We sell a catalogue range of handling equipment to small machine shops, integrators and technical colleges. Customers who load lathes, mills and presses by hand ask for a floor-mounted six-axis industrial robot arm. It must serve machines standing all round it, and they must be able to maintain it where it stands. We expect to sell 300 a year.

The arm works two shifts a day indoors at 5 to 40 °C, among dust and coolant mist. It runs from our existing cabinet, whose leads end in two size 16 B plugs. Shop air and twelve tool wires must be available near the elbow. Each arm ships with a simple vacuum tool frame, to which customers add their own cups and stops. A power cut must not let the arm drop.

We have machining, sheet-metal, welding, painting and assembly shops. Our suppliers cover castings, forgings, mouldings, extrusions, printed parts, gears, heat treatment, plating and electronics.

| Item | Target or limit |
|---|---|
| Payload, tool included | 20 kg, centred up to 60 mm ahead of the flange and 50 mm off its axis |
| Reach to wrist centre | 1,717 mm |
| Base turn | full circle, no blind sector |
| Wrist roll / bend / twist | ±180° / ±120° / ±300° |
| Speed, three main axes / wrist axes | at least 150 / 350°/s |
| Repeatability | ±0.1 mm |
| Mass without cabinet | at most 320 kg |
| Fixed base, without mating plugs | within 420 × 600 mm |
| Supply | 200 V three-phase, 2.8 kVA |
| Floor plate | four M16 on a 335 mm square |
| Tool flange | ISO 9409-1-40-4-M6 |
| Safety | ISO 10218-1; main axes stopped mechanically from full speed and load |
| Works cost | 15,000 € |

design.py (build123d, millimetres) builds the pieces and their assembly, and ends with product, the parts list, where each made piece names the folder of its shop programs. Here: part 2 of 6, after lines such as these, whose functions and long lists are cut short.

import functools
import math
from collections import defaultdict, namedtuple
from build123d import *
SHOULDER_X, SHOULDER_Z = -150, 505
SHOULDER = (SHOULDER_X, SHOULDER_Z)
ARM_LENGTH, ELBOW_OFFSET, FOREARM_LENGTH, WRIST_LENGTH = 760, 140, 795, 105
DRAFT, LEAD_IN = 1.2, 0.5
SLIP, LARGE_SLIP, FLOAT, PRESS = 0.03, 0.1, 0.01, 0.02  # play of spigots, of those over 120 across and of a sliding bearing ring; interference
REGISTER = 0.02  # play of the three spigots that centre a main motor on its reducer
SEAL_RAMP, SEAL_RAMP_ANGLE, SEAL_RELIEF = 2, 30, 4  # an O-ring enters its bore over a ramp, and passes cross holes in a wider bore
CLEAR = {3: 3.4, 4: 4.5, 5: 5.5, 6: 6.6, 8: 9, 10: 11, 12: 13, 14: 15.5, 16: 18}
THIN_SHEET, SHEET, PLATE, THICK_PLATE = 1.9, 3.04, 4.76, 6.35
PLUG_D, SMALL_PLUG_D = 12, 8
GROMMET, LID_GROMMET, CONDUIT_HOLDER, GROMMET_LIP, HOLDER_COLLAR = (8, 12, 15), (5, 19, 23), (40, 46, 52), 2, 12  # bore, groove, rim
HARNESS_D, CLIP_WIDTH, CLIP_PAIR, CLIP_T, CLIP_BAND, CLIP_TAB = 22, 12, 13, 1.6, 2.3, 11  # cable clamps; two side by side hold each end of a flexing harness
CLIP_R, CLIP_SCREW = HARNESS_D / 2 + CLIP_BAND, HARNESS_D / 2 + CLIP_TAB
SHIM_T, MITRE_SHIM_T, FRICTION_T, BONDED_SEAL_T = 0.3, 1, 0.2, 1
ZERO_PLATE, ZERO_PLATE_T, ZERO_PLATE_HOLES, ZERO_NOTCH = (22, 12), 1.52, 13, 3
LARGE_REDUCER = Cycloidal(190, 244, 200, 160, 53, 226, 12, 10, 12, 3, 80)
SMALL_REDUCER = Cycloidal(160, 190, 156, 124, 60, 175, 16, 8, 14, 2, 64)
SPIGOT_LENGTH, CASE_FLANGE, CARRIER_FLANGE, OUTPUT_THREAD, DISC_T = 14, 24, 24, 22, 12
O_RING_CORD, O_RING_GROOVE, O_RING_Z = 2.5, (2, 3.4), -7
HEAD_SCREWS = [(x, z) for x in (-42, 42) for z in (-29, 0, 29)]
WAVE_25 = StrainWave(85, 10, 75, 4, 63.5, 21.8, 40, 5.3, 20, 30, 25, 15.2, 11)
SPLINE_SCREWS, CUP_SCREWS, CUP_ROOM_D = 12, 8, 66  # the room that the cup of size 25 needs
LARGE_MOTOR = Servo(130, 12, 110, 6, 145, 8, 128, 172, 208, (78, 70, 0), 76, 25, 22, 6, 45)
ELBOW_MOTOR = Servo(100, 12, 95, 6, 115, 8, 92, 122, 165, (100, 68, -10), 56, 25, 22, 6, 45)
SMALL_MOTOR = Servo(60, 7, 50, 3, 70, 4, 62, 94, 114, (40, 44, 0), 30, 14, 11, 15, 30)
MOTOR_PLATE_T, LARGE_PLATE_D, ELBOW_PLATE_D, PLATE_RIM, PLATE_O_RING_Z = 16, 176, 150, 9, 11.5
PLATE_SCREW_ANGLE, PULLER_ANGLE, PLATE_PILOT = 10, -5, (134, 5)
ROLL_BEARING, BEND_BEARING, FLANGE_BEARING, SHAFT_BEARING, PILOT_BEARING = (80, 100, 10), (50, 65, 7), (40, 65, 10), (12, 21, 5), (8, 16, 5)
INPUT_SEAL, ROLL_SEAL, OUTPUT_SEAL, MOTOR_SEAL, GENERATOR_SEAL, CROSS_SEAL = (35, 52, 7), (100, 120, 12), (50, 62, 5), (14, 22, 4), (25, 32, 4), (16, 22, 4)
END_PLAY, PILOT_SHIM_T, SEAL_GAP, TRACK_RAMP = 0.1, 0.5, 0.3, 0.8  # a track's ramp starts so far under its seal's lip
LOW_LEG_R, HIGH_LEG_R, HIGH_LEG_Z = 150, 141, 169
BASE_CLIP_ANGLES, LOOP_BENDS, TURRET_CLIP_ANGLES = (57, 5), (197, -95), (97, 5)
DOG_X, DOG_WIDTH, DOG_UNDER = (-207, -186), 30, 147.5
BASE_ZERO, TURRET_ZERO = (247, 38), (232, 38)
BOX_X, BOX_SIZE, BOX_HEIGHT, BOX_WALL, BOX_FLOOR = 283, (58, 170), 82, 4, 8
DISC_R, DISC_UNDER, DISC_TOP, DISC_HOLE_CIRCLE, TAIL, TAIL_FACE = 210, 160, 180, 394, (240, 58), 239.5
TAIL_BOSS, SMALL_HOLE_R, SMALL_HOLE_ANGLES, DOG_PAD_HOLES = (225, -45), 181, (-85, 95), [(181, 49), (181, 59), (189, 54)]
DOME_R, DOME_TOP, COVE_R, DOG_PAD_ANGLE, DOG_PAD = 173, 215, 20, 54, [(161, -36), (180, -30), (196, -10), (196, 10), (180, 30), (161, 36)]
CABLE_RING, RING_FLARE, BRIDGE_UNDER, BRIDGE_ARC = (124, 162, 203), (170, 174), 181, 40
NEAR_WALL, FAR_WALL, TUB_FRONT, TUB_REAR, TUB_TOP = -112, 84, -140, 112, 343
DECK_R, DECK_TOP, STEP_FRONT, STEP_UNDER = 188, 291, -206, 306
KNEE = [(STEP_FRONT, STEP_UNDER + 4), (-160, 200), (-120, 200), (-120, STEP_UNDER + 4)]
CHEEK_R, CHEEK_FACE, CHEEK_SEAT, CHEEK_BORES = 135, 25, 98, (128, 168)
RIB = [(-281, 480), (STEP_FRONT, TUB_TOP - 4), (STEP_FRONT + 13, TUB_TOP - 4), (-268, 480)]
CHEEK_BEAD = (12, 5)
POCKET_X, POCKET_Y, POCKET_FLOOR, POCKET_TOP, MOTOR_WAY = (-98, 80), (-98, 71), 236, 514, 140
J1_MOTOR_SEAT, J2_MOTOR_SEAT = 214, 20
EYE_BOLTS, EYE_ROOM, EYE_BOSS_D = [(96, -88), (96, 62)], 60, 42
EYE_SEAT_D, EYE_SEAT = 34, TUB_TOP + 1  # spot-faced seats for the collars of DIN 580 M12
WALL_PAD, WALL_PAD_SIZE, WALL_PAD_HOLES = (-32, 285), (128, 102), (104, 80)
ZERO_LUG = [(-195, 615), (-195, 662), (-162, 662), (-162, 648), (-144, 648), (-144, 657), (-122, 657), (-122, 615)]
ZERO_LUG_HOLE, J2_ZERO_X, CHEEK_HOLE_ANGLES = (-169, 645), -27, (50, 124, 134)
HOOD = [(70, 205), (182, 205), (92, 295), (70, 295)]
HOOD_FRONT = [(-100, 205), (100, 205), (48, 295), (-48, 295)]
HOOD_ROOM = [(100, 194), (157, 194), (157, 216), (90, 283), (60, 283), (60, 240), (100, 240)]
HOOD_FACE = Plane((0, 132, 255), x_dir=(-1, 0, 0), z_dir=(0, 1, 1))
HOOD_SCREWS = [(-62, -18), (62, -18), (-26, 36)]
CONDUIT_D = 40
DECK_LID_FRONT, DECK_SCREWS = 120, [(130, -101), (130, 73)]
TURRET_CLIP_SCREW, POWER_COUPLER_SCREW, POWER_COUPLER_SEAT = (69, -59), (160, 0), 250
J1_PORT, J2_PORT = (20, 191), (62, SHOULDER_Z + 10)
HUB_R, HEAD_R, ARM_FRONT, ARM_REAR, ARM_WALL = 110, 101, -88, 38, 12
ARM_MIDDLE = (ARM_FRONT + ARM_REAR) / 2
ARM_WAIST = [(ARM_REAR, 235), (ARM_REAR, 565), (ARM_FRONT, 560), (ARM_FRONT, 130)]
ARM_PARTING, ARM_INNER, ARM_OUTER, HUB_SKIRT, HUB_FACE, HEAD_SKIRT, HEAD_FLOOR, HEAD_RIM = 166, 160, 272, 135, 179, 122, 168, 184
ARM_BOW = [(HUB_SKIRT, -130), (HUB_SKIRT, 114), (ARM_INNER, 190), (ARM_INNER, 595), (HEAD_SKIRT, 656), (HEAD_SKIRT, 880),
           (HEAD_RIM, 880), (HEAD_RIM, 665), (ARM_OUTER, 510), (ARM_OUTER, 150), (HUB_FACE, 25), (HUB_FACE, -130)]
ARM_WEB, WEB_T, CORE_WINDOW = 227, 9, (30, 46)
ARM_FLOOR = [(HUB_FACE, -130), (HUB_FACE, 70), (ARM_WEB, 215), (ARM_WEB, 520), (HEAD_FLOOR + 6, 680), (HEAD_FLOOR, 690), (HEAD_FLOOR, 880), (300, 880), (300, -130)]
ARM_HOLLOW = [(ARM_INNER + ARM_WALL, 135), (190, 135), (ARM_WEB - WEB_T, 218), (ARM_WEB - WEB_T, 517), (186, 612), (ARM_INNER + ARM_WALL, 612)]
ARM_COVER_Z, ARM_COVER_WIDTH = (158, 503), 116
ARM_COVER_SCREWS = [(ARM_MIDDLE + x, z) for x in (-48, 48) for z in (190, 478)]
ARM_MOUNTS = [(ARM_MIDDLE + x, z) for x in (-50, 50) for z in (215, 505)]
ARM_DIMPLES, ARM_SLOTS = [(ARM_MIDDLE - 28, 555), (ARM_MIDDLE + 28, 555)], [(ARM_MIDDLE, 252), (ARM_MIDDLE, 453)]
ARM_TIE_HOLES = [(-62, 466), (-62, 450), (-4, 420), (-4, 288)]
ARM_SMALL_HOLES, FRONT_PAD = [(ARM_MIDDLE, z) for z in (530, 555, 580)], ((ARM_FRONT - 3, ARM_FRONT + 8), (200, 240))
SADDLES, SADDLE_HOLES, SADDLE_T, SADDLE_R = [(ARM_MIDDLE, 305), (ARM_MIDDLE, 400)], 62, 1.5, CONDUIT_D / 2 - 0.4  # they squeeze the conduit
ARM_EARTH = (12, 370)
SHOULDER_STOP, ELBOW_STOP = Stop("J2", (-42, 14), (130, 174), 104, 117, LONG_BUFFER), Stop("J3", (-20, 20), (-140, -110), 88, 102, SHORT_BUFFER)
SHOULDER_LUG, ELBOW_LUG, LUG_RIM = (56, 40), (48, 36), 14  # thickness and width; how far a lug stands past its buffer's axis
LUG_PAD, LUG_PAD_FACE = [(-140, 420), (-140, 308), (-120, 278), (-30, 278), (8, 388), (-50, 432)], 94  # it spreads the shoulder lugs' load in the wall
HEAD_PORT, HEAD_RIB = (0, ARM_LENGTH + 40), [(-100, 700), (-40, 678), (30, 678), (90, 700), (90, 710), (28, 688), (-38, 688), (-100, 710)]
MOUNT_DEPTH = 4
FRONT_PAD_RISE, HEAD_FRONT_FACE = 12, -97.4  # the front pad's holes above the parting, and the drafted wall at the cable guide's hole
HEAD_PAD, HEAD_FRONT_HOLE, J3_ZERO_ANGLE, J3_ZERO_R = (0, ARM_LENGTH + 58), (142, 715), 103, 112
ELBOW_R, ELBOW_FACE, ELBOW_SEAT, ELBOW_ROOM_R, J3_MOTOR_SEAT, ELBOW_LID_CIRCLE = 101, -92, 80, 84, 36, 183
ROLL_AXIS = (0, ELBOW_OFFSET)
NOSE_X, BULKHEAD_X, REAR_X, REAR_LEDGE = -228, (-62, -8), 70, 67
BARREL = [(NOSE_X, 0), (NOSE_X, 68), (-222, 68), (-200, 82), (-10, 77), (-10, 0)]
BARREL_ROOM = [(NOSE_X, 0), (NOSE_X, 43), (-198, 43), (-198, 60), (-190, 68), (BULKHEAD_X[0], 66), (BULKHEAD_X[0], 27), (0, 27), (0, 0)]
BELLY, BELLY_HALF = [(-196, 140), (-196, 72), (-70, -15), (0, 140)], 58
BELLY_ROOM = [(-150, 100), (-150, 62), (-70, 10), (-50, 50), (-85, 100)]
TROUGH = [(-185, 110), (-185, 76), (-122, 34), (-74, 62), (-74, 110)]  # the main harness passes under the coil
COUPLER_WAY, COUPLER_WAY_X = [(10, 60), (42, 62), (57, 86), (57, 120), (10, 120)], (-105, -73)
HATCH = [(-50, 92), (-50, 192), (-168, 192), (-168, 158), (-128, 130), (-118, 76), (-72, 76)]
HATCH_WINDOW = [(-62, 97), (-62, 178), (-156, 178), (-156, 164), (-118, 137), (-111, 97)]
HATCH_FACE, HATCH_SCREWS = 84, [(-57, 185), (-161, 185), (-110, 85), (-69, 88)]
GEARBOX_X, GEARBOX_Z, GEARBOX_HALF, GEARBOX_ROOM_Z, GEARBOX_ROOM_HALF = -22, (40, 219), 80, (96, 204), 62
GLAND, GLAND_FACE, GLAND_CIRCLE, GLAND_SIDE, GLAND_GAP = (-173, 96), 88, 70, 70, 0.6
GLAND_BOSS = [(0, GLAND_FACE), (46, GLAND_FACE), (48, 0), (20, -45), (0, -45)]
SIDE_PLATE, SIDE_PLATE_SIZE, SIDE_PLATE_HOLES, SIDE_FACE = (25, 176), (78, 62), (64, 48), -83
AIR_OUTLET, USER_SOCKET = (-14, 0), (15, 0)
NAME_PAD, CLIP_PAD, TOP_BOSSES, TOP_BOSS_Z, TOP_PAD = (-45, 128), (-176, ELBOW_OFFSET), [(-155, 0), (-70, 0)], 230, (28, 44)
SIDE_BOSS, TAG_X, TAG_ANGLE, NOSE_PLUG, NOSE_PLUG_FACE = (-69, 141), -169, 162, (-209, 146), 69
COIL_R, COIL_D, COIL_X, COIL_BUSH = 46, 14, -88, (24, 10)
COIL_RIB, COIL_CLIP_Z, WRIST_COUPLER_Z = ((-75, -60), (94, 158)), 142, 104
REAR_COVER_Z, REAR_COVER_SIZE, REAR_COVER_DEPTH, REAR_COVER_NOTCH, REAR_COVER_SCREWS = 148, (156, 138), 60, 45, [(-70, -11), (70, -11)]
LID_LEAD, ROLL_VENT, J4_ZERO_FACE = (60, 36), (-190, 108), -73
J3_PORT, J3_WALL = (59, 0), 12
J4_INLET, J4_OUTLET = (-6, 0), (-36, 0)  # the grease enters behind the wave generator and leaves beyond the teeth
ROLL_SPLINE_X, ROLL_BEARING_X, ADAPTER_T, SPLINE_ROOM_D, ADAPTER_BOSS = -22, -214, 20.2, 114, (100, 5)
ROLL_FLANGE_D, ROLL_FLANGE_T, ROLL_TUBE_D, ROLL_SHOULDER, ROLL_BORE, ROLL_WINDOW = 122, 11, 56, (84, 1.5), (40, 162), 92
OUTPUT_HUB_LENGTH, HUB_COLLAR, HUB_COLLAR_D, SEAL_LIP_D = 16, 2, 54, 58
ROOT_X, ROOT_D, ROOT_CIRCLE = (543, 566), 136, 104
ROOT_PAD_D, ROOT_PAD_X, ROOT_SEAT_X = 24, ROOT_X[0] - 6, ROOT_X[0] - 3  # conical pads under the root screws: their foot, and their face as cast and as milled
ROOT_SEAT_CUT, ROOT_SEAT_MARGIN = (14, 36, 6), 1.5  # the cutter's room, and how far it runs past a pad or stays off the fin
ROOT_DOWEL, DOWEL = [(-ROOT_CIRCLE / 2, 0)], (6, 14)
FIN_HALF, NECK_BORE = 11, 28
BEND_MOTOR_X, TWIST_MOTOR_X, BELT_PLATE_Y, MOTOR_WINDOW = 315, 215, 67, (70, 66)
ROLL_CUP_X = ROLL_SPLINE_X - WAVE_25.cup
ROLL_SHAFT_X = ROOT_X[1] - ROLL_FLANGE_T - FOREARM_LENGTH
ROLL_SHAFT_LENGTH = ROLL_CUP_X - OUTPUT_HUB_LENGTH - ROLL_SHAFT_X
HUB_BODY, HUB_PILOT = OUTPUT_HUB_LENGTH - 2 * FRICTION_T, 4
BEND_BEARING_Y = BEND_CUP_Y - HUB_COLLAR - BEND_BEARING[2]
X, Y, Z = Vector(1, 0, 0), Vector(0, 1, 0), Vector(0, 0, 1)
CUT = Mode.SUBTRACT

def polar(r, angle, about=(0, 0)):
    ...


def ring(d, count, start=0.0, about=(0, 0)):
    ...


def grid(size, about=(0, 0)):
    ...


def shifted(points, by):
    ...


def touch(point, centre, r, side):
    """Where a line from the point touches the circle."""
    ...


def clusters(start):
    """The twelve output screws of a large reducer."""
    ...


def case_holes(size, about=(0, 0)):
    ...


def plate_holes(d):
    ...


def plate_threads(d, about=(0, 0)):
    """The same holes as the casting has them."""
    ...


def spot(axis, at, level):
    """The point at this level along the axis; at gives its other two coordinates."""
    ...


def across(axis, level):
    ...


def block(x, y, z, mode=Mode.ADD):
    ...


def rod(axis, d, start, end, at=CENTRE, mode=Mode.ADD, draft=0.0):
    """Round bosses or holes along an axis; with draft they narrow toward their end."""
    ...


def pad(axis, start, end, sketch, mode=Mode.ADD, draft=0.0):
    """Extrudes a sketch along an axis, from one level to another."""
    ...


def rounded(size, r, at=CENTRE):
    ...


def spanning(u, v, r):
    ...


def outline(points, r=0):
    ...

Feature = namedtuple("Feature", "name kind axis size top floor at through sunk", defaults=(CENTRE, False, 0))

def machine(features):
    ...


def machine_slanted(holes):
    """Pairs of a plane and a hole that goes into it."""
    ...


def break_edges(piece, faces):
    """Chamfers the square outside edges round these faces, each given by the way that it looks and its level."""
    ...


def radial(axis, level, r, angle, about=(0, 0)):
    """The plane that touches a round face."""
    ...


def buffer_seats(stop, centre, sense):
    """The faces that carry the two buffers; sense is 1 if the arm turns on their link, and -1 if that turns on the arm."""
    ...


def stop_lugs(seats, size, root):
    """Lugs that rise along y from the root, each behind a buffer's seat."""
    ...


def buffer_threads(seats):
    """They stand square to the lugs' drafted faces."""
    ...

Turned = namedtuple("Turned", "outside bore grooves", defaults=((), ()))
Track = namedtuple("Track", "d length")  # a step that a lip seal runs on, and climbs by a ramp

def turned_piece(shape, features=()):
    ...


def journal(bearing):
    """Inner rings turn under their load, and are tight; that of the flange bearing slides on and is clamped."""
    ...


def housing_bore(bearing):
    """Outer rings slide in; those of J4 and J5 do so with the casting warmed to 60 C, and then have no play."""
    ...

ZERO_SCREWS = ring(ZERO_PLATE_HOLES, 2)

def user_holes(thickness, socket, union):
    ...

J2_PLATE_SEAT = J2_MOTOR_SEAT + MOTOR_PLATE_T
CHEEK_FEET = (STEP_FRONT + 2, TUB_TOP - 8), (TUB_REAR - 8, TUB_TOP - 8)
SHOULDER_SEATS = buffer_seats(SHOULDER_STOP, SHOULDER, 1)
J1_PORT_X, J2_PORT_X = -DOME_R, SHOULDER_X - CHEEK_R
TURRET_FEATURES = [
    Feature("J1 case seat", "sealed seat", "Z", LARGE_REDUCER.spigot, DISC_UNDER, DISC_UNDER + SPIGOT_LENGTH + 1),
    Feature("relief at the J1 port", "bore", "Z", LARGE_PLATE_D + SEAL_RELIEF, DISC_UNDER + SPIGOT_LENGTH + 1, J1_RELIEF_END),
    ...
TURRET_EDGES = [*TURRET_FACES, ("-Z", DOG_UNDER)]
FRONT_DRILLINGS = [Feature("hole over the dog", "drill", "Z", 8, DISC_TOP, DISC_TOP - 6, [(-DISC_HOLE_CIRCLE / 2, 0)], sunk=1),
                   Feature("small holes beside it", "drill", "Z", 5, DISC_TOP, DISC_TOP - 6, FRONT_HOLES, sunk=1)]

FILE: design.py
TURRET_JIG_FEATURES = [
    Feature("equipment pad", "tap", "Y", 8, NEAR_WALL - 3, NEAR_WALL + 6, grid(WALL_PAD_HOLES, WALL_PAD), sunk=1),
    Feature("eye bolts", "tap", "Z", 12, EYE_SEAT, EYE_SEAT - 24, EYE_BOLTS),
    Feature("holes for switch cams", "tap", "Z", 5, DISC_TOP, DISC_TOP - 10, [polar(SMALL_HOLE_R, angle) for angle in SMALL_HOLE_ANGLES], sunk=1),
    Feature("holes in the pads", "tap", "Z", 5, DISC_TOP + 6, DISC_TOP - 4, [polar(r, side * angle) for r, angle in DOG_PAD_HOLES for side in (-1, 1)], sunk=1),
    *FRONT_DRILLINGS,
    Feature("screw of the power coupler", "tap", "Z", 5, POWER_COUPLER_SEAT, POWER_COUPLER_SEAT - 10, [POWER_COUPLER_SCREW]),
    Feature("hole in the tail's boss", "tap", "Z", 6, DISC_TOP + 3, DISC_TOP - 9, [TAIL_BOSS], sunk=1),
    Feature("hole in the zero lug", "tap", "Y", 6, FAR_WALL - 12, FAR_WALL, [ZERO_LUG_HOLE], sunk=1),
    Feature("deck lid screws", "tap", "Z", 5, DECK_TOP, DECK_TOP - 11, DECK_SCREWS),
    Feature("harness clip", "tap", "Z", 5, POCKET_FLOOR, POCKET_FLOOR - 9, [TURRET_CLIP_SCREW]),
    Feature("J1 grease outlet", "port", "X", PLUG_D, J1_PORT_X, -84, [J1_PORT]),
    Feature("J2 grease port", "port", "X", PLUG_D, J2_PORT_X, SHOULDER_X - 78, [J2_PORT]),
]
ZERO_THREADS = Feature("zero plate screws", "tap", "Z", 3, 0, -6, ZERO_SCREWS)
TURRET_ZEROS = [Plane((*TURRET_ZERO, DISC_TOP), x_dir=-Y, z_dir=Z), Plane((SHOULDER_X + J2_ZERO_X, CHEEK_SEAT - ZERO_PLATE[1] / 2, ZERO_LUG[1][1]), x_dir=X, z_dir=Z)]
TURRET_SLANTED = [
    (HOOD_FACE, Feature("conduit plate screws", "tap", "Z", 5, 0, -12, HOOD_SCREWS)),
    *[(radial("Y", CHEEK_SEAT - 7, CHEEK_R - 3, angle, SHOULDER), Feature("hole for a switch", "tap", "Z", 6, 0, -8, sunk=1)) for angle in CHEEK_HOLE_ANGLES],
    *[(plane, ZERO_THREADS) for plane in TURRET_ZEROS],
    *buffer_threads(SHOULDER_SEATS),
]


@functools.cache
def turret_skin():
    with BuildPart() as dome:
        rod("Z", 2 * DOME_R, DISC_TOP - 1, DOME_TOP, draft=DRAFT)
        fillet(dome.edges().group_by(Axis.Z)[-1], 14)
    with BuildPart() as tub:
        pad("Z", DISC_TOP - 1, DECK_TOP, spanning((TUB_FRONT, DECK_R + 20), (NEAR_WALL, FAR_WALL), 14))
        rod("Z", 2 * DECK_R, DISC_UNDER, DECK_TOP, mode=Mode.INTERSECT)
        fillet(tub.edges().filter_by(Axis.Z).filter_by_position(Axis.X, TUB_REAR, DECK_R - 5), 16)
        pad("Z", DECK_TOP, TUB_TOP, spanning((TUB_FRONT, TUB_REAR), (NEAR_WALL, FAR_WALL), 14))
        rod("Z", EYE_BOSS_D, DECK_TOP, TUB_TOP, EYE_BOLTS)
        fillet(tub.edges().group_by(Axis.Z)[-1], 3)
        pad("Z", STEP_UNDER, TUB_TOP, spanning((STEP_FRONT, TUB_FRONT + 8), (NEAR_WALL - 3, FAR_WALL), 8))
        pad("Y", NEAR_WALL + 30, FAR_WALL - 10, outline(KNEE))
        pad("Y", NEAR_WALL, NEAR_WALL - 3, rounded(WALL_PAD_SIZE, 12, [WALL_PAD]))
    with BuildPart() as cove:
        foot = [(NEAR_WALL - COVE_R + 0.5, DOME_TOP + COVE_R - 0.5), (FAR_WALL + COVE_R - 0.5, DOME_TOP + COVE_R - 0.5)]
        block((TUB_FRONT + 14, DOME_R), (foot[0][0], foot[1][0]), (DOME_TOP - 4, foot[0][1]))
        rod("X", 2 * COVE_R, -DOME_R, DOME_R, foot, CUT)
        rod("Z", 2 * DOME_R - 14, DOME_TOP - 4, foot[0][1], mode=Mode.INTERSECT, draft=30)
    front, rear = CHEEK_FEET
    with BuildPart() as cheek:
        with BuildSketch(across("Y", FAR_WALL)):
            with BuildLine():
                crown = ThreePointArc(touch(rear, SHOULDER, CHEEK_R, 1), polar(CHEEK_R, 90, SHOULDER), touch(front, SHOULDER, CHEEK_R, -1))
                Polyline(crown @ 1, front, rear, crown @ 0)
            make_face()
        extrude(amount=FAR_WALL - CHEEK_FACE)
        fillet(cheek.edges().group_by(Axis.Y)[0].sort_by(Axis.Z)[1:], 14)
        rod("Y", 2 * CHEEK_R - 6, FAR_WALL, CHEEK_SEAT, [SHOULDER])
        pad("Y", FAR_WALL - 12, CHEEK_SEAT, outline(ZERO_LUG, 3))
    with BuildPart() as rib:
        pad("Y", NEAR_WALL, CHEEK_FACE + 16, outline(RIB))
        pad("X", RIB[0][0], 0, outline([(NEAR_WALL + 8, RIB[1][1]), (CHEEK_FACE + 16, RIB[1][1]), (CHEEK_FACE + 16, RIB[0][1]), (CHEEK_FACE - 14, RIB[0][1])]), Mode.INTERSECT)
        fillet(rib.edges().sort_by(SortBy.LENGTH)[-2:], 4)
    with BuildPart() as hood:
        pad("X", -DOME_R, DOME_R, outline(HOOD))
        pad("Y", 0, DISC_R, outline(HOOD_FRONT), Mode.INTERSECT)
        rod("Z", 2 * DOME_R - 4, DISC_TOP, TUB_TOP, mode=Mode.INTERSECT)
        fillet(hood.edges().filter_by_position(Axis.Z, DOME_TOP, TUB_TOP), 3)
    with BuildPart() as skin:
        with BuildSketch(across("Z", DISC_UNDER)) as disc:
            with BuildLine():
                corners = (TAIL[0], -TAIL[1]), TAIL
                rim = ThreePointArc(touch(corners[1], (0, 0), DISC_R, 1), (-DISC_R, 0), touch(corners[0], (0, 0), DISC_R, -1))
                Polyline(rim @ 1, *corners, rim @ 0)
            make_face()
            fillet(disc.vertices().group_by(Axis.X)[-1], 15)
        extrude(amount=DISC_TOP - DISC_UNDER, taper=DRAFT)
        split(bisect_by=across("X", TAIL_FACE), keep=Keep.BOTTOM)
        add(dome.part)
        fillet(skin.edges(Select.NEW), 5)
        for side in (-1, 1):
            pad("Z", DISC_TOP - 1, DISC_TOP + 6, Rot(0, 0, side * DOG_PAD_ANGLE) * outline(DOG_PAD, 5))
        for part in (tub, cove, cheek, rib, hood):
            add(part.part)
        rod("Z", 26, DISC_TOP - 1, DISC_TOP + 3, [TAIL_BOSS], draft=10)
        pad("Y", FAR_WALL - 1, LUG_PAD_FACE, outline(LUG_PAD, 14), draft=20)
        stop_lugs(SHOULDER_SEATS, SHOULDER_LUG, FAR_WALL - 1)
        block(DOG_X, (-DOG_WIDTH / 2, DOG_WIDTH / 2), (DOG_UNDER, DISC_UNDER))
    return skin.part


@functools.cache
def turret_rooms():
    """The hollows, one for each inner core."""
    with BuildPart() as under:
        # the ring under the dome, crossed by a bridge for the grease port, and the J1 grease chamber
        (inner, outer, top), (mouth, flare) = CABLE_RING, RING_FLARE
        revolve(Plane.XZ.rotated((0, 0, BRIDGE_ARC / 2 - 180)) * spanning((inner, outer), (DISC_UNDER - 20, top), 8), Axis.Z, 360 - BRIDGE_ARC)
        revolve(Plane.XZ * outline([(inner, DISC_UNDER - 10), (mouth, DISC_UNDER - 10), (mouth, DISC_UNDER), (outer, flare), (outer, BRIDGE_UNDER), (inner, BRIDGE_UNDER)]), Axis.Z)
        for angle in TURRET_CLIP_ANGLES:
            pad("Z", top + 1, DISC_UNDER - 5, Rot(0, 0, angle) * spanning((HIGH_LEG_R + CLIP_R + 2, mouth + 8), (-CLIP_PAIR - 2, CLIP_PAIR + 2), 5), CUT)
        rod("Z", LARGE_PLATE_D - 6, DISC_UNDER - 10, J1_MOTOR_SEAT - 3)
    with BuildPart() as hollow:
        # the hollow in which the J1 motor stands, reaching up behind the shoulder boss
        pad("Z", POCKET_FLOOR, POCKET_TOP, spanning(POCKET_X, POCKET_Y, 14))
        fillet(hollow.edges().group_by(Axis.Z)[0], 3.5)
        block((0, TUB_REAR + 10), (0, POCKET_Y[1]), (TUB_TOP, POCKET_TOP))
        edge = [CHEEK_FEET[1], touch(CHEEK_FEET[1], SHOULDER, CHEEK_R, 1)]
        pad("Y", POCKET_Y[1], POCKET_Y[1] - CHEEK_BEAD[1], outline(shifted(edge, (CHEEK_BEAD[0], 0)) + shifted(edge[::-1], (-CHEEK_BEAD[0], 0))), CUT)
        rod("Z", EYE_ROOM, TUB_TOP, POCKET_TOP, EYE_BOLTS[1:])
        rod("Y", LARGE_PLATE_D + 14, 0, CHEEK_SEAT, [SHOULDER], CUT)
        pad("X", TUB_FRONT - 20, 0, spanning((-70, 62), (POCKET_FLOOR + 4, TUB_TOP - 13), 10))
        pad("Z", J1_MOTOR_SEAT - 4, POCKET_FLOOR, rounded((MOTOR_WAY, MOTOR_WAY), 32))
    with BuildPart() as plugs:
        # the room for plugs under the deck lid, and its window to the hollow
        pad("Z", DISC_TOP + 12, DECK_TOP + 20, spanning((DECK_LID_FRONT + 5, 166), (-72, 58), 14))
        pad("X", POCKET_X[1] - 20, DECK_LID_FRONT + 20, spanning((-93, 45), (POCKET_FLOOR + 4, DECK_TOP - 18), 10))
        pad("X", 102, 148, spanning((-96, 73), (DISC_TOP + 14, DECK_TOP - 16), 10))
        pad("Z", POWER_COUPLER_SEAT, POWER_COUPLER_SEAT - 18, rounded((20, 20), 3, shifted([POWER_COUPLER_SCREW], (5, 0))), CUT)
    with BuildPart() as hood:
        pad("X", -38, 38, outline(HOOD_ROOM, 4))
        with Locations(HOOD_FACE):
            Cylinder(CONDUIT_HOLDER[2] / 2 + 2, 30)
    with BuildPart() as shoulder:
        # the J2 grease chamber
        rod("Y", CHEEK_BORES[0], CHEEK_FACE - 20, CHEEK_SEAT, [SHOULDER])
        rod("Y", CHEEK_BORES[1], J2_PLATE_SEAT + 18, CHEEK_SEAT + 20, [SHOULDER])
    return [room.part for room in (under, hollow, plugs, hood, shoulder)]


def make_turret():
    with BuildPart() as turret:
        add(turret_skin())
        for room in turret_rooms():
            add(room, mode=CUT)
        rod("Z", EYE_SEAT_D, TUB_TOP, EYE_SEAT, EYE_BOLTS, draft=45)
        machine(TURRET_FEATURES + TURRET_JIG_FEATURES)
        for hole in FRONT_DRILLINGS:
            rod("Z", hole.size, hole.floor, hole.floor - hole.size / 4, hole.at, CUT, draft=59)  # the drill's point
        machine_slanted(TURRET_SLANTED)
        break_edges(turret, TURRET_EDGES)
    return turret.part


def make_deck_lid():
    with BuildPart() as lid:
        with BuildSketch() as plan:
            Circle(DECK_R - 2)
            Polygon((DECK_LID_FRONT, NEAR_WALL + 2), (DECK_R, NEAR_WALL + 2), (DECK_R, FAR_WALL - 2), (DECK_LID_FRONT, FAR_WALL - 2), align=None, mode=Mode.INTERSECT)
            fillet(plan.vertices().filter_by_position(Axis.X, 0, DECK_R - 5), 10)
        extrude(amount=SHEET)
        rod("Z", CLEAR[5], 0, SHEET, DECK_SCREWS, CUT)
    return lid.part


def make_conduit_plate():
    with BuildPart() as plate:
        with BuildSketch() as plan:
            with BuildLine():
                hem = ThreePointArc((-82, -23), (0, -52), (82, -23))
                Polyline(hem @ 1, (46, 50), (-46, 50), hem @ 0)
            make_face()
            fillet(plan.vertices(), 6)
        extrude(amount=THIN_SHEET)
        rod("Z", CONDUIT_HOLDER[1], 0, THIN_SHEET, mode=CUT)
        rod("Z", CLEAR[5], 0, THIN_SHEET, HOOD_SCREWS, CUT)
    return plate.part


def motor_plate_shape(d, motor):
    """At J1 and J3 the rim centres it; at J2 the pilot does, in a bore that is cut with the reducer's seat."""
    recess, pilot = motor.spigot_h + 0.5, [(PLATE_PILOT[0] - REGISTER, PLATE_PILOT[1])] * (d == LARGE_PLATE_D)
    lip = (INPUT_SEAL[1] - 8, 2 + sum(length for _, length in pilot))
    return Turned([(d - REGISTER, MOTOR_PLATE_T), *pilot], [(motor.spigot, recess), (INPUT_SEAL[1], MOTOR_PLATE_T - recess - 2), lip],
                  [(d - 2 * O_RING_GROOVE[0], PLATE_O_RING_Z, O_RING_GROOVE[1])])


def motor_plate_features(d, motor):
    """The threads are blind, as the grease lies behind the plate."""
    return [Feature("motor screws", "tap", "Z", motor.screw, 0, 10, ring(motor.circle, 4, 45)),
            Feature("puller holes", "tap", "Z", 5, 0, 6, ring(d - 2 * PLATE_RIM, 4, PULLER_ANGLE)),
            Feature("plate screws", "drill", "Z", CLEAR[6], 0, MOTOR_PLATE_T, plate_holes(d), True)]


def make_large_motor_plate():
    return turned_piece(motor_plate_shape(LARGE_PLATE_D, LARGE_MOTOR), motor_plate_features(LARGE_PLATE_D, LARGE_MOTOR))


def make_elbow_motor_plate():
    return turned_piece(motor_plate_shape(ELBOW_PLATE_D, ELBOW_MOTOR), motor_plate_features(ELBOW_PLATE_D, ELBOW_MOTOR))


# Lower arm

HEAD = (0, ARM_LENGTH)
HUB_SEAT, HEAD_SEAT = CHEEK_SEAT + LARGE_REDUCER.face, ELBOW_SEAT + SMALL_REDUCER.face
SADDLE_SCREWS = [p for at in SADDLES for p in ring(SADDLE_HOLES, 2, 0, at)]
ARM_FEATURES = [
    Feature("room for the J2 case", "bore", "Y", LARGE_REDUCER.barrel + 4, HUB_SKIRT, HUB_SEAT - 3),
    Feature("J2 carrier seat", "seat", "Y", LARGE_REDUCER.carrier, HUB_SEAT - 3, HUB_SEAT),
    Feature("room for the J3 case", "bore", "Y", SMALL_REDUCER.barrel + 4, HEAD_SKIRT, HEAD_SEAT - 3, [HEAD]),
    Feature("J3 carrier seat", "seat", "Y", SMALL_REDUCER.carrier, HEAD_SEAT - 3, HEAD_SEAT, [HEAD]),
    Feature("equipment seats", "bore", "Y", 30, ARM_INNER, ARM_INNER + MOUNT_DEPTH, ARM_MOUNTS),
    Feature("equipment screws", "tap", "Y", 8, ARM_INNER + MOUNT_DEPTH, ARM_INNER + 18, ARM_MOUNTS, sunk=1),
    Feature("dimples", "pocket", "Y", (42, 56, 20), ARM_INNER, ARM_INNER + 7, ARM_DIMPLES),
    Feature("holes for clips", "tap", "Y", 5, ARM_INNER, ARM_INNER + ARM_WALL, ARM_SMALL_HOLES, True, sunk=1),
    *[Feature("hole for a switch cam", "tap", "Y", 6, stop.face, stop.face + 8, [(0, z + stop.z[1] - 7)], sunk=1) for stop, z in ((SHOULDER_STOP, 0), (ELBOW_STOP, ARM_LENGTH))],
    Feature("J2 screw seats", "bore", "Y", 21, HUB_FACE, HUB_FACE - 2, clusters(270)),
    Feature("J2 output screws", "drill", "Y", CLEAR[12], HUB_FACE - 2, HUB_SEAT, clusters(270), True),
    Feature("J3 screw seats", "bore", "Y", 26, HEAD_FLOOR, HEAD_FLOOR - 2, shifted(HEAD_SCREWS, HEAD)),
    Feature("J3 output screws", "drill", "Y", CLEAR[14], HEAD_FLOOR - 2, HEAD_SEAT, shifted(HEAD_SCREWS, HEAD), True),
    Feature("J2 grease port", "port", "Y", PLUG_D, HUB_FACE, HUB_SEAT),
    Feature("J3 grease port", "port", "Y", PLUG_D, HEAD_FLOOR, HEAD_SEAT, [HEAD_PORT]),
    Feature("saddles and earth", "tap", "Y", 5, ARM_WEB, ARM_WEB - WEB_T, [*SADDLE_SCREWS, ARM_EARTH], True),
    Feature("cover screws", "tap", "Y", 6, ARM_OUTER, ARM_OUTER - 12, ARM_COVER_SCREWS),
]
ARM_EDGES = [("-Y", HUB_SKIRT), ("-Y", HEAD_SKIRT), ("-Y", ARM_INNER)]
MOUNT_EDGES = [("-Y", ARM_INNER + MOUNT_DEPTH)]  # where the equipment seats run out of the arm's sides
CLAMP_HOLES = Feature("holes for harness clamps", "drill", "Y", 8.5, ARM_INNER, ARM_WEB, ARM_TIE_HOLES, True, sunk=1)
ARM_ZERO = Plane(Pos(J2_ZERO_X, ARM_INNER, SHOULDER_STOP.z[1]) * Rot(DRAFT, 0, 180) * Pos(0, ARM_INNER - SHOULDER_STOP.face - ZERO_PLATE[1] / 2, 0))
HEAD_ZERO = Plane(radial("Y", HEAD_SKIRT + ZERO_PLATE[1], HEAD_R + 1, J3_ZERO_ANGLE, HEAD).location * Rot(0, 0, 90))
ARM_SLANTED = [
    *[(plane, ZERO_THREADS) for plane in (ARM_ZERO, HEAD_ZERO)],
    (Plane((FRONT_PAD[0][0] + FRONT_PAD_RISE * math.tan(math.radians(DRAFT)), ARM_PARTING + FRONT_PAD_RISE, sum(FRONT_PAD[1]) / 2), x_dir=Z, z_dir=-X),
     Feature("holes in the front pad", "tap", "Z", 5, 0, -8, ring(24, 2), sunk=1)),
    (Plane(spot("X", HEAD_FRONT_HOLE, HEAD_FRONT_FACE), x_dir=Z, z_dir=-X), Feature("hole for a cable guide", "tap", "Z", 6, 0, -8, sunk=1)),
]


def arm_outline(inset=0):
    waist = [(x - math.copysign(inset, x), z) for x, z in ARM_WAIST]
    hub, head = HUB_R - inset, HEAD_R - inset
    with BuildSketch() as side:
        with BuildLine():
            low = ThreePointArc(touch(waist[3], (0, 0), hub, 1), (0, -hub), touch(waist[0], (0, 0), hub, -1))
            high = ThreePointArc(touch(waist[1], HEAD, head, 1), (0, ARM_LENGTH + head), touch(waist[2], HEAD, head, -1))
            Polyline(low @ 1, *waist[:2], high @ 0)
            Polyline(high @ 1, *waist[2:], low @ 0)
        make_face()
        fillet(side.vertices().filter_by_position(Axis.Y, HUB_R, ARM_LENGTH - HEAD_R), 250)
    return side.sketch

@functools.cache
def arm_skin():
    with BuildPart() as skin:
        pad("Y", ARM_PARTING, ARM_OUTER + 5, arm_outline(), draft=DRAFT)
        pad("Y", ARM_PARTING, HEAD_SKIRT - 5, arm_outline(), draft=DRAFT)
        pad("X", -2 * HUB_R, 2 * HUB_R, outline(ARM_BOW, 12), Mode.INTERSECT)
        for side in (-1, 1):
            edges = [edge for face in skin.faces() if side * face.normal_at().Y > 0.5 for edge in face.edges()]
            fillet([edge for edge in edges if edges.count(edge) == 1], 5)
        for stop, z in ((SHOULDER_STOP, 0), (ELBOW_STOP, ARM_LENGTH)):
            pad("Y", ARM_INNER, stop.face, Pos(0, z) * spanning(stop.x, stop.z, 3), draft=DRAFT)
        pad("Y", ARM_PARTING, ARM_WEB, spanning(*FRONT_PAD, 3), draft=DRAFT)
        extrude(HEAD_ZERO * spanning((-ZERO_PLATE[0] / 2 - 1, ZERO_PLATE[0] / 2 + 1), (HEAD_ZERO.origin.Y - ARM_PARTING, ZERO_PLATE[1] / 2), 0.5), -4)
    return skin.part


@functools.cache
def arm_room():
    """The channel for the harness, open toward the cover."""
    with BuildPart() as room:
        pad("Y", ARM_PARTING, ARM_OUTER + 10, arm_outline(ARM_WALL))
        pad("X", -2 * HUB_R, 2 * HUB_R, outline(ARM_FLOOR), Mode.INTERSECT)
        for screw, mount in zip(ARM_COVER_SCREWS, ARM_MOUNTS):
            boss = (mount[0] + math.copysign(5, mount[0]), (screw[1] + mount[1]) / 2)
            pad("Y", ARM_PARTING, ARM_OUTER + 10, rounded((30, 48), 9, [boss]), CUT)
        pad("Y", ARM_PARTING, HEAD_RIM - 6, outline(HEAD_RIB), CUT)
        pad("Y", ARM_PARTING, HEAD_FLOOR + 2, rounded((16, 16), 2, [HEAD_PAD]), CUT)
    return room.part


@functools.cache
def arm_hollow():
    """The inside of the box. Its core is held through the two slots and through a window in the web behind each"""
    with BuildPart() as hollow:
        pad("X", ARM_FRONT + ARM_WALL, ARM_REAR - ARM_WALL, outline(ARM_HOLLOW, 6))
        fillet(hollow.edges().filter_by(Plane.YZ), 5)
        pad("Y", ARM_INNER, ARM_WEB, rounded((34, 26), 9, ARM_MOUNTS), CUT)
        pad("Y", ARM_INNER + 2 * ARM_WALL, ARM_INNER - 25, rounded((21, 47), 8, ARM_SLOTS), draft=DRAFT)
        pad("Y", ARM_WEB - 2 * WEB_T, ARM_WEB + 20, rounded(CORE_WINDOW, 12, ARM_SLOTS), draft=DRAFT)
    return hollow.part


def make_lower_arm():
    with BuildPart() as arm:
        add(arm_skin())
        add(arm_room(), mode=CUT)
        add(arm_hollow(), mode=CUT)
        machine([*ARM_FEATURES, CLAMP_HOLES])
        machine_slanted(ARM_SLANTED)
        break_edges(arm, MOUNT_EDGES + ARM_EDGES)
    return arm.part


ARM_COVER_EDGES = [("-Z", 0)]


def make_harness_cover():
    with BuildPart() as cover:
        pad("Z", 0, THIN_SHEET, spanning((ARM_MIDDLE - ARM_COVER_WIDTH / 2, ARM_MIDDLE + ARM_COVER_WIDTH / 2), ARM_COVER_Z, 5))
        rod("Z", CLEAR[6], 0, THIN_SHEET, ARM_COVER_SCREWS, CUT)
        break_edges(cover, ARM_COVER_EDGES)
    return cover.part


# Elbow

ROLL_SPLINE_SCREWS = [polar(WAVE_25.circle / 2, 90 * k + side * 15) for k in range(4) for side in (-1, 1)]  # the eight that the motor leaves free
ROLL_SEAL_SEAT = NOSE_X + ROLL_SEAL[2] + 0.5
BARREL_TAPER = (BARREL[3][1] - BARREL[4][1]) / (BARREL[4][0] - BARREL[3][0])
TAG_R, J4_OUTLET_R = (BARREL[3][1] - BARREL_TAPER * (x - BARREL[3][0]) for x in (TAG_X, J4_OUTLET[0] - SMALL_PLUG_D))
REAR_BEARING_X = ROLL_CUP_X - HUB_COLLAR - BEND_BEARING[2]
REAR_SEAL_X = REAR_BEARING_X - SEAL_GAP - OUTPUT_SEAL[2]
J3_RELIEF_END, COIL_CLIP_SEAT, COIL_SCREW_X = J3_MOTOR_SEAT + MOTOR_PLATE_T + 1, COIL_R + COIL_D / 2 + CLIP_BAND - CLIP_T, COIL_X + COIL_D / 2 + CLIP_TAB
GLAND_SCREWS, COIL_CLIP_SCREWS, WRIST_COUPLER_SCREW = ring(GLAND_CIRCLE, 4, 0, GLAND), ring(CLIP_PAIR, 2, 90, (COIL_SCREW_X, COIL_CLIP_Z)), (COIL_SCREW_X, WRIST_COUPLER_Z)
ELBOW_SEATS, BRACKET_SCREWS = buffer_seats(ELBOW_STOP, (0, 0), -1), ring(24, 2, 0, CLIP_PAD)
ELBOW_FEATURES = [
    Feature("J3 case seat", "sealed seat", "Y", SMALL_REDUCER.spigot, ELBOW_SEAT, ELBOW_SEAT - SPIGOT_LENGTH - 1),
    Feature("relief at the J3 port", "bore", "Y", ELBOW_PLATE_D + SEAL_RELIEF, ELBOW_SEAT - SPIGOT_LENGTH - 1, J3_RELIEF_END),
    Feature("J3 motor plate seat", "sealed seat", "Y", ELBOW_PLATE_D, J3_RELIEF_END, J3_MOTOR_SEAT),
    Feature("J3 case screws", "tap", "Y", 8, ELBOW_SEAT, ELBOW_SEAT - 18, case_holes(SMALL_REDUCER)),
    Feature("J3 plate screws", "tap", "Y", 6, J3_MOTOR_SEAT, J3_MOTOR_SEAT - J3_WALL, plate_threads(ELBOW_PLATE_D), True),
    Feature("room for the conduit holder", "bore", "Y", CONDUIT_HOLDER[2] + 3, GLAND_FACE, GLAND_FACE - HOLDER_COLLAR - 2, [GLAND]),
    Feature("gland screws", "tap", "Y", 5, GLAND_FACE, GLAND_FACE - 11, GLAND_SCREWS),
    Feature("seat of the nose plug", "bore", "Y", 24, BARREL[3][1], NOSE_PLUG_FACE, [NOSE_PLUG]),
    Feature("nose plug", "tap", "Y", 8, NOSE_PLUG_FACE, NOSE_PLUG_FACE - 12, [NOSE_PLUG]),
    Feature("lid screws", "tap", "Y", 5, ELBOW_FACE, ELBOW_FACE + 11, ring(ELBOW_LID_CIRCLE, 6)),
    Feature("side plate screws", "tap", "Y", 5, SIDE_FACE, SIDE_FACE + 11, grid(SIDE_PLATE_HOLES, SIDE_PLATE)),
    Feature("blanked holes for a hose bracket", "tap", "Y", 5, SIDE_FACE - 1, SIDE_FACE + 8, BRACKET_SCREWS),
    Feature("holes in the name pad", "tap", "Y", 5, SIDE_FACE, SIDE_FACE + 8, ring(36, 2, 135, NAME_PAD), sunk=1),
    Feature("hole for a hose clip", "tap", "Y", 5, SIDE_FACE, SIDE_FACE + 8, [SIDE_BOSS], sunk=1),
    Feature("vent of the room between the J4 bearings", "tap", "Y", 6, SIDE_FACE + 1, -55, [ROLL_VENT], True),
    Feature("seal seat", "seat", "X", ROLL_SEAL[1], NOSE_X, ROLL_SEAL_SEAT, [ROLL_AXIS]),
    Feature("front bearing seat", "seat", "X", housing_bore(ROLL_BEARING), ROLL_SEAL_SEAT, ROLL_BEARING_X + ROLL_BEARING[2], [ROLL_AXIS]),
    Feature("front bearing lip", "bore", "X", ROLL_BEARING[1] - 6, ROLL_BEARING_X + ROLL_BEARING[2], BARREL_ROOM[2][0], [ROLL_AXIS], True),
    Feature("circular spline seat", "seat", "X", WAVE_25.d, ADAPTER_BOSS[1], ROLL_SPLINE_X, [ROLL_AXIS]),
    Feature("room for the cup", "bore", "X", CUP_ROOM_D, ROLL_SPLINE_X, REAR_BEARING_X + BEND_BEARING[2] + 1, [ROLL_AXIS]),
    Feature("rear bearing seat", "seat", "X", housing_bore(BEND_BEARING), REAR_BEARING_X + BEND_BEARING[2] + 1, REAR_BEARING_X, [ROLL_AXIS]),
    Feature("rear seal seat", "seat", "X", OUTPUT_SEAL[1], REAR_BEARING_X, REAR_SEAL_X, [ROLL_AXIS]),
    Feature("rear seal lip", "bore", "X", SEAL_LIP_D, REAR_SEAL_X, BULKHEAD_X[0], [ROLL_AXIS], True),
    Feature("circular spline screws", "tap", "X", 4, ROLL_SPLINE_X, ROLL_SPLINE_X - 11, shifted(ROLL_SPLINE_SCREWS, ROLL_AXIS)),
    Feature("rear cover screws", "tap", "X", 5, REAR_X, REAR_X - 12, shifted(REAR_COVER_SCREWS, (0, REAR_COVER_Z))),
]
ELBOW_EDGES = [("+Y", ELBOW_SEAT), ("-Y", ELBOW_FACE), ("-X", NOSE_X), ("+X", REAR_X)]
ELBOW_JIG_FEATURES = [
    Feature("equipment screws", "tap", "Z", 8, TOP_BOSS_Z, TOP_BOSS_Z - 13, TOP_BOSSES, sunk=1),
    Feature("J3 grease port", "port", "X", PLUG_D, ELBOW_R, ELBOW_PLATE_D / 2 - 2, [J3_PORT]),
    Feature("J4 grease inlet", "port", "Z", SMALL_PLUG_D, GEARBOX_Z[1], ELBOW_OFFSET + WAVE_25.d / 2 - 2, [J4_INLET]),
    Feature("J4 grease outlet", "port", "Z", SMALL_PLUG_D, ELBOW_OFFSET + J4_OUTLET_R, ELBOW_OFFSET + CUP_ROOM_D / 2 - 2, [J4_OUTLET], sunk=1),
    Feature("hatch screws", "tap", "Y", 4, HATCH_FACE, HATCH_FACE - 9, HATCH_SCREWS),
    Feature("coil clamps and wrist coupler", "tap", "Y", 5, COIL_CLIP_SEAT, COIL_CLIP_SEAT - 10, [*COIL_CLIP_SCREWS, WRIST_COUPLER_SCREW]),
]
# At a joint's zero a drilled dot stands beside the notch of a zero plate (J4), a second dot (J5) or the flange's dowel (J6)
ZERO_DOT = Feature("zero dot", "drill", "Z", 2, 0, -1.5)
(CONE_X, CONE_R), (CONE_END, CONE_END_R) = BARREL[2:4]
CONE_SLOPE = math.degrees(math.atan2(CONE_END_R - CONE_R, CONE_END - CONE_X))
CONE_SCREWS = [Plane(radial("X", (CONE_X + CONE_END) / 2, (CONE_R + CONE_END_R) / 2, 30 + 60 * k, ROLL_AXIS).location * Rot(0, -CONE_SLOPE, 0)) for k in range(5)]
ELBOW_ZEROS = [Plane(spot("Y", polar(J3_ZERO_R, J3_ZERO_ANGLE), ELBOW_STOP.level + LUG_RIM), x_dir=spot("Y", polar(1, J3_ZERO_ANGLE - 90), 0), z_dir=Y),
               Plane((NOSE_X + ZERO_PLATE[1] / 2, J4_ZERO_FACE, ELBOW_OFFSET), x_dir=Z, z_dir=-Y)]
ELBOW_SLANTED = [
    *[(plane, Feature("blanked hole for a hose guide", "tap", "Z", 5, 0, -10)) for plane in CONE_SCREWS],
    *[(plane, ZERO_THREADS) for plane in ELBOW_ZEROS],
    (radial("X", TAG_X, TAG_R, TAG_ANGLE, ROLL_AXIS), Feature("holes for a tag", "drill", "Z", 3, 0, -6, ring(12, 3, -90), sunk=1)),
    *buffer_threads(ELBOW_SEATS),
]


def about_roll_axis(points):
    revolve(across("Z", ELBOW_OFFSET) * outline([(x, -r) for x, r in points]), Axis((0, 0, ELBOW_OFFSET), X))


@functools.cache
def elbow_skin():
    with BuildPart() as gearbox:
        pad("Y", 0, -GEARBOX_HALF, spanning((GEARBOX_X, REAR_X + 30), GEARBOX_Z, 14), draft=DRAFT)
        fillet(gearbox.edges().group_by(Axis.Y)[0], 8)
        split(bisect_by=across("X", REAR_X), keep=Keep.BOTTOM)
        mirror(about=Plane.XZ)
    with BuildPart() as belly:
        pad("Y", 0, -BELLY_HALF, outline(BELLY, 24), draft=DRAFT)
        fillet(belly.edges().group_by(Axis.Y)[0], 20)
        mirror(about=Plane.XZ)
    with BuildPart() as skin:
        rod("Y", 2 * ELBOW_R, 0, ELBOW_FACE, draft=DRAFT)
        rod("Y", 2 * ELBOW_R, 0, ELBOW_SEAT, draft=DRAFT)
        add(belly.part)
        fillet(skin.edges(Select.NEW), 14)
        about_roll_axis(BARREL)
        add(gearbox.part)
        revolve(across("Z", GLAND[1]) * outline(shifted(GLAND_BOSS, (GLAND[0], 0))), Axis(spot("Y", GLAND, 0), Y))
        fillet(skin.edges(Select.NEW), 4)
        pad("Y", -GEARBOX_ROOM_HALF, SIDE_FACE, rounded([side + 3 for side in SIDE_PLATE_SIZE], 7, [SIDE_PLATE]), draft=DRAFT)
        pad("Y", -GEARBOX_ROOM_HALF, SIDE_FACE, rounded((38, 38), 5, [NAME_PAD]), draft=DRAFT)
        pad("Y", -GEARBOX_ROOM_HALF, SIDE_FACE - 1, rounded((40, 22), 6, [CLIP_PAD]), draft=DRAFT)
        rod("Y", 18, -GEARBOX_ROOM_HALF, SIDE_FACE + 1, [ROLL_VENT], draft=3)
        rod("Z", 28, TOP_BOSS_Z - 20, TOP_BOSS_Z, TOP_BOSSES[1:], draft=8)
        fillet(skin.edges(Select.NEW), 4)
        rod("Y", 14, -GEARBOX_ROOM_HALF, SIDE_FACE, [SIDE_BOSS], draft=3)
        for side in (-1, 1):
            pad("Y", 0, side * TOP_PAD[1] / 2, rounded((TOP_PAD[0], 24), 3, [(TOP_BOSSES[0][0], TOP_BOSS_Z - 12)]), draft=DRAFT)
        pad("Y", 0, J4_ZERO_FACE, spanning((NOSE_X - 4, CONE_END - 8), (ELBOW_OFFSET - 14, ELBOW_OFFSET + 14), 2), draft=DRAFT)
        split(bisect_by=across("X", NOSE_X))
        pad("Y", HATCH_FACE, 0, outline(HATCH, 7), draft=-DRAFT)
        stop_lugs(ELBOW_SEATS, ELBOW_LUG, 0)
        pad("Y", ELBOW_STOP.level + LUG_RIM, 0, Rot(0, 0, J3_ZERO_ANGLE) * rounded((38, 24), 2, [(J3_ZERO_R + 12, 0)]), draft=-DRAFT)
    return skin.part


@functools.cache
def elbow_room():
    """The rooms for the J3 motor, the coiled wrist leads and the J4 motor, with the ways between them"""
    with BuildPart() as room:
        rod("Y", 2 * ELBOW_ROOM_R, ELBOW_FACE - 10, J3_MOTOR_SEAT - J3_WALL)
        fillet(room.edges().group_by(Axis.Y)[-1], 5)
        pad("Y", 0, J3_MOTOR_SEAT + 4, rounded((ELBOW_MOTOR.frame + 8, ELBOW_MOTOR.frame + 8), 16))
        rod("Y", ELBOW_PLATE_D - 6, J3_MOTOR_SEAT + 3, ELBOW_SEAT + 10)
        about_roll_axis(BARREL_ROOM)
        pad("Y", -36, 14, outline(BELLY_ROOM, 8))
        pad("Y", -16, 40, outline(TROUGH, 8))
        pad("X", *COUPLER_WAY_X, outline(COUPLER_WAY, 6))
        pad("Y", 30, HATCH_FACE + 10, outline(HATCH_WINDOW, 3))
        pad("Y", COIL_CLIP_SEAT, ROLL_TUBE_D / 2 + 6, spanning(*COIL_RIB, 2), CUT)
        pad("X", BULKHEAD_X[1], REAR_X + 10, spanning((-GEARBOX_ROOM_HALF, GEARBOX_ROOM_HALF), GEARBOX_ROOM_Z, 16))
        rod("X", SPLINE_ROOM_D, BULKHEAD_X[1], REAR_X + 10, [ROLL_AXIS])
        pad("Z", 50, ELBOW_OFFSET, spanning((BULKHEAD_X[1], 52), (-56, 22), 6))
        rod("X", ADAPTER_BOSS[0], BULKHEAD_X[1], ADAPTER_BOSS[1], [ROLL_AXIS], CUT)
        block((BULKHEAD_X[1], ADAPTER_BOSS[1]), (-9, 9), (ELBOW_OFFSET, GEARBOX_Z[1]), CUT)
        rod("X", 2 * BARREL_ROOM[-2][1], BULKHEAD_X[1], REAR_X, [ROLL_AXIS])
        rod("Y", CONDUIT_D + 2, 20, GLAND_FACE + 10, [GLAND])
        pad("Y", -40, SIDE_FACE - 10, rounded((52, 32), 8, [SIDE_PLATE]))
    return room.part


def make_elbow_housing():
    with BuildPart() as housing:
        add(elbow_skin())
        add(elbow_room(), mode=CUT)
        block((REAR_X, ELBOW_R), (ELBOW_FACE, ELBOW_SEAT), (REAR_LEDGE, GEARBOX_Z[1]), CUT)
        machine(ELBOW_FEATURES + ELBOW_JIG_FEATURES)
        machine_slanted(ELBOW_SLANTED)
        break_edges(housing, ELBOW_EDGES)
    return housing.part


def make_elbow_lid():
    width, height, offset_x = ELBOW_MOTOR.cap
    with BuildPart() as lid:
        rod("Z", 2 * ELBOW_R - 2, 0, SHEET)
        pad("Z", 0, SHEET, rounded((width + 3, height + 3), 7, [(offset_x, 0)]), CUT)
        rod("Z", CLEAR[5], 0, SHEET, ring(ELBOW_LID_CIRCLE, 6), CUT)
        rod("Z", LID_GROMMET[1], 0, SHEET, [LID_LEAD], CUT)  # the encoder's plug passes it
    return lid.part


def make_coil_hatch():
    """It is bedded on liquid sealant"""
    with BuildPart() as hatch:
        pad("Z", 0, THIN_SHEET, outline(HATCH, 7))
        rod("Z", CLEAR[4], 0, THIN_SHEET, HATCH_SCREWS, CUT)
    return hatch.part


def make_side_plate():
    with BuildPart() as plate:
        pad("Z", 0, SHEET, rounded(SIDE_PLATE_SIZE, 6))
        rod("Z", CLEAR[5], 0, SHEET, grid(SIDE_PLATE_HOLES), CUT)
        user_holes(SHEET, USER_SOCKET, AIR_OUTLET)
    return plate.part


def make_gland_plate():
    """One of two halves, which close in the groove of the conduit holder."""
    with BuildPart() as plate:
        pad("Z", 0, THICK_PLATE, rounded((GLAND_SIDE, GLAND_SIDE), 12))
        rod("Z", CONDUIT_HOLDER[1], 0, THICK_PLATE, mode=CUT)
        rod("Z", CLEAR[5], 0, THICK_PLATE, ring(GLAND_CIRCLE, 4, 45), CUT)
        split(bisect_by=across("X", GLAND_GAP / 2))
    return plate.part


REAR_COVER_FEATURES = [
    Feature("screw holes", "drill", "Z", CLEAR[5], REAR_COVER_NOTCH, 0, REAR_COVER_SCREWS, True),
    Feature("notches", "pocket", "Z", (26, 14, 6), REAR_COVER_DEPTH, REAR_COVER_NOTCH, [(u + math.copysign(6, u), v) for u, v in REAR_COVER_SCREWS]),
]


def rear_cover_form(wall=0):
    with BuildPart() as form:
        pad("Z", -3, REAR_COVER_DEPTH - wall, rounded([side - 2 * wall for side in REAR_COVER_SIZE], 14 - wall), draft=DRAFT)
        fillet(form.edges().group_by(Axis.Z)[-1], 10 - wall)
        if wall:
            rod("Z", 24, REAR_COVER_DEPTH, -3, REAR_COVER_SCREWS, CUT, DRAFT)
    return form.part


def make_rear_cover():
    with BuildPart() as cover:
        add(rear_cover_form())
        add(rear_cover_form(BOX_WALL), mode=CUT)
        split(bisect_by=Plane.XY)
        machine(REAR_COVER_FEATURES)
    return cover.part


# J4 drive

ROLL_JOURNAL = (journal(ROLL_BEARING), ROLL_BEARING[2] + 2)
ROLL_SHAFT = Turned(
    [(ROLL_FLANGE_D - LARGE_SLIP, ROLL_FLANGE_T), Track(ROLL_SEAL[0], ROLL_BEARING_X - ROLL_SHAFT_X - ROLL_FLANGE_T - ROLL_SHOULDER[1]), ROLL_SHOULDER, ROLL_JOURNAL,
     (ROLL_TUBE_D, ROLL_SHAFT_X + ROLL_SHAFT_LENGTH - ROLL_BEARING_X - ROLL_JOURNAL[1])],
    [ROLL_BORE, (16, ROLL_SHAFT_LENGTH - ROLL_BORE[1] - HUB_PILOT - 1), (WAVE_25.bore, HUB_PILOT + 1)])
ROOT_SCREWS = ring(ROOT_CIRCLE, 8, 22.5)
ROLL_SHAFT_FEATURES = [
    Feature("forearm screws", "tap", "Z", 8, 0, ROLL_FLANGE_T, ROOT_SCREWS, True),
    Feature("flexspline screws", "tap", "Z", 4, ROLL_SHAFT_LENGTH, ROLL_SHAFT_LENGTH - 11, ring(WAVE_25.boss_circle, CUP_SCREWS)),
    Feature("dowel hole", "ream", "Z", DOWEL[0], 0, DOWEL[1] / 2, ROOT_DOWEL),
    Feature("cable window", "drill", "X", COIL_BUSH[0], -ROLL_TUBE_D / 2, -14, [(0, ROLL_WINDOW)]),
]


def make_roll_shaft():
    return turned_piece(ROLL_SHAFT, ROLL_SHAFT_FEATURES)


OUTPUT_TRACK, COLLAR_T = Track(OUTPUT_SEAL[0] - SLIP, 6.5), HUB_COLLAR - SHIM_T - FRICTION_T  # the bearing passes over the track without touching it
OUTPUT_HUB = Turned(
    [(WAVE_25.bore - SLIP, HUB_PILOT), OUTPUT_TRACK, (journal(BEND_BEARING), HUB_BODY - COLLAR_T - OUTPUT_TRACK.length), (HUB_COLLAR_D, COLLAR_T),
     (WAVE_25.bore - SLIP, FRICTION_T + PILOT_BEARING[2])],
    [(0, HUB_PILOT + HUB_BODY + FRICTION_T - 2.5), (13, 2), (housing_bore(PILOT_BEARING), PILOT_BEARING[2] + PILOT_SHIM_T)])
OUTPUT_HUB_FEATURES = [Feature("flexspline screws", "drill", "Z", CLEAR[4], HUB_PILOT + HUB_BODY, HUB_PILOT, ring(WAVE_25.boss_circle, CUP_SCREWS), True)]


def make_output_hub():
    return turned_piece(OUTPUT_HUB, OUTPUT_HUB_FEATURES)


ADAPTER_GRIP, ADAPTER_GALLERY = 11, J4_INLET[0] - ROLL_SPLINE_X - WAVE_25.width  # a groove takes the grease from the inlet to the cross hole
MOTOR_ADAPTER = Turned([(WAVE_25.d - SLIP, ADAPTER_T)], [(CUP_ROOM_D, 2), (32, ADAPTER_T - 8 - MOTOR_SEAL[2]), (18, 2), MOTOR_SEAL[1:], (SMALL_MOTOR.spigot, 4)],
                       [(WAVE_25.d - 3, ADAPTER_GALLERY, 3.15)])
ADAPTER_GREASE = Feature("cross hole for the grease", "drill", "Y", 4, WAVE_25.d / 2, 15, [(0, ADAPTER_GALLERY)], True)
MOTOR_ADAPTER_FEATURES = [
    Feature("counterbores", "bore", "Z", 8, ADAPTER_T, ADAPTER_GRIP, ROLL_SPLINE_SCREWS),
    Feature("circular spline screws", "drill", "Z", CLEAR[4], ADAPTER_GRIP, 0, ROLL_SPLINE_SCREWS, True),
    Feature("motor screws", "tap", "Z", 4, ADAPTER_T, ADAPTER_T - 11, ring(SMALL_MOTOR.circle, 4, 45)),
]


def make_motor_adapter():
    return turned_piece(MOTOR_ADAPTER, [*MOTOR_ADAPTER_FEATURES, ADAPTER_GREASE])


# Forearm

BELT_SIDES = ((1, BEND_MOTOR_X), (-1, TWIST_MOTOR_X))
ROOT_COVER_AT, BEND_SEAT_TOP = (sum(ROOT_X) / 2, 0), BEND_BEARING_Y + BEND_BEARING[2] + 1


def root_screw_seats(y, z):
    """The side of an end mill faces the pads of an upper root screw and of the one below it"""
    side, reach, x = math.copysign(1, y), ROOT_PAD_D / 2 + ROOT_SEAT_MARGIN, ROOT_SEAT_X - ROOT_SEAT_CUT[0] / 2
    floor = max(abs(y) - reach, FIN_HALF + ROOT_SEAT_MARGIN)
    return Feature("seats of the root screws", "pocket", "Y", ROOT_SEAT_CUT, y + side * reach, side * floor, [(x, z), (x, -z)])
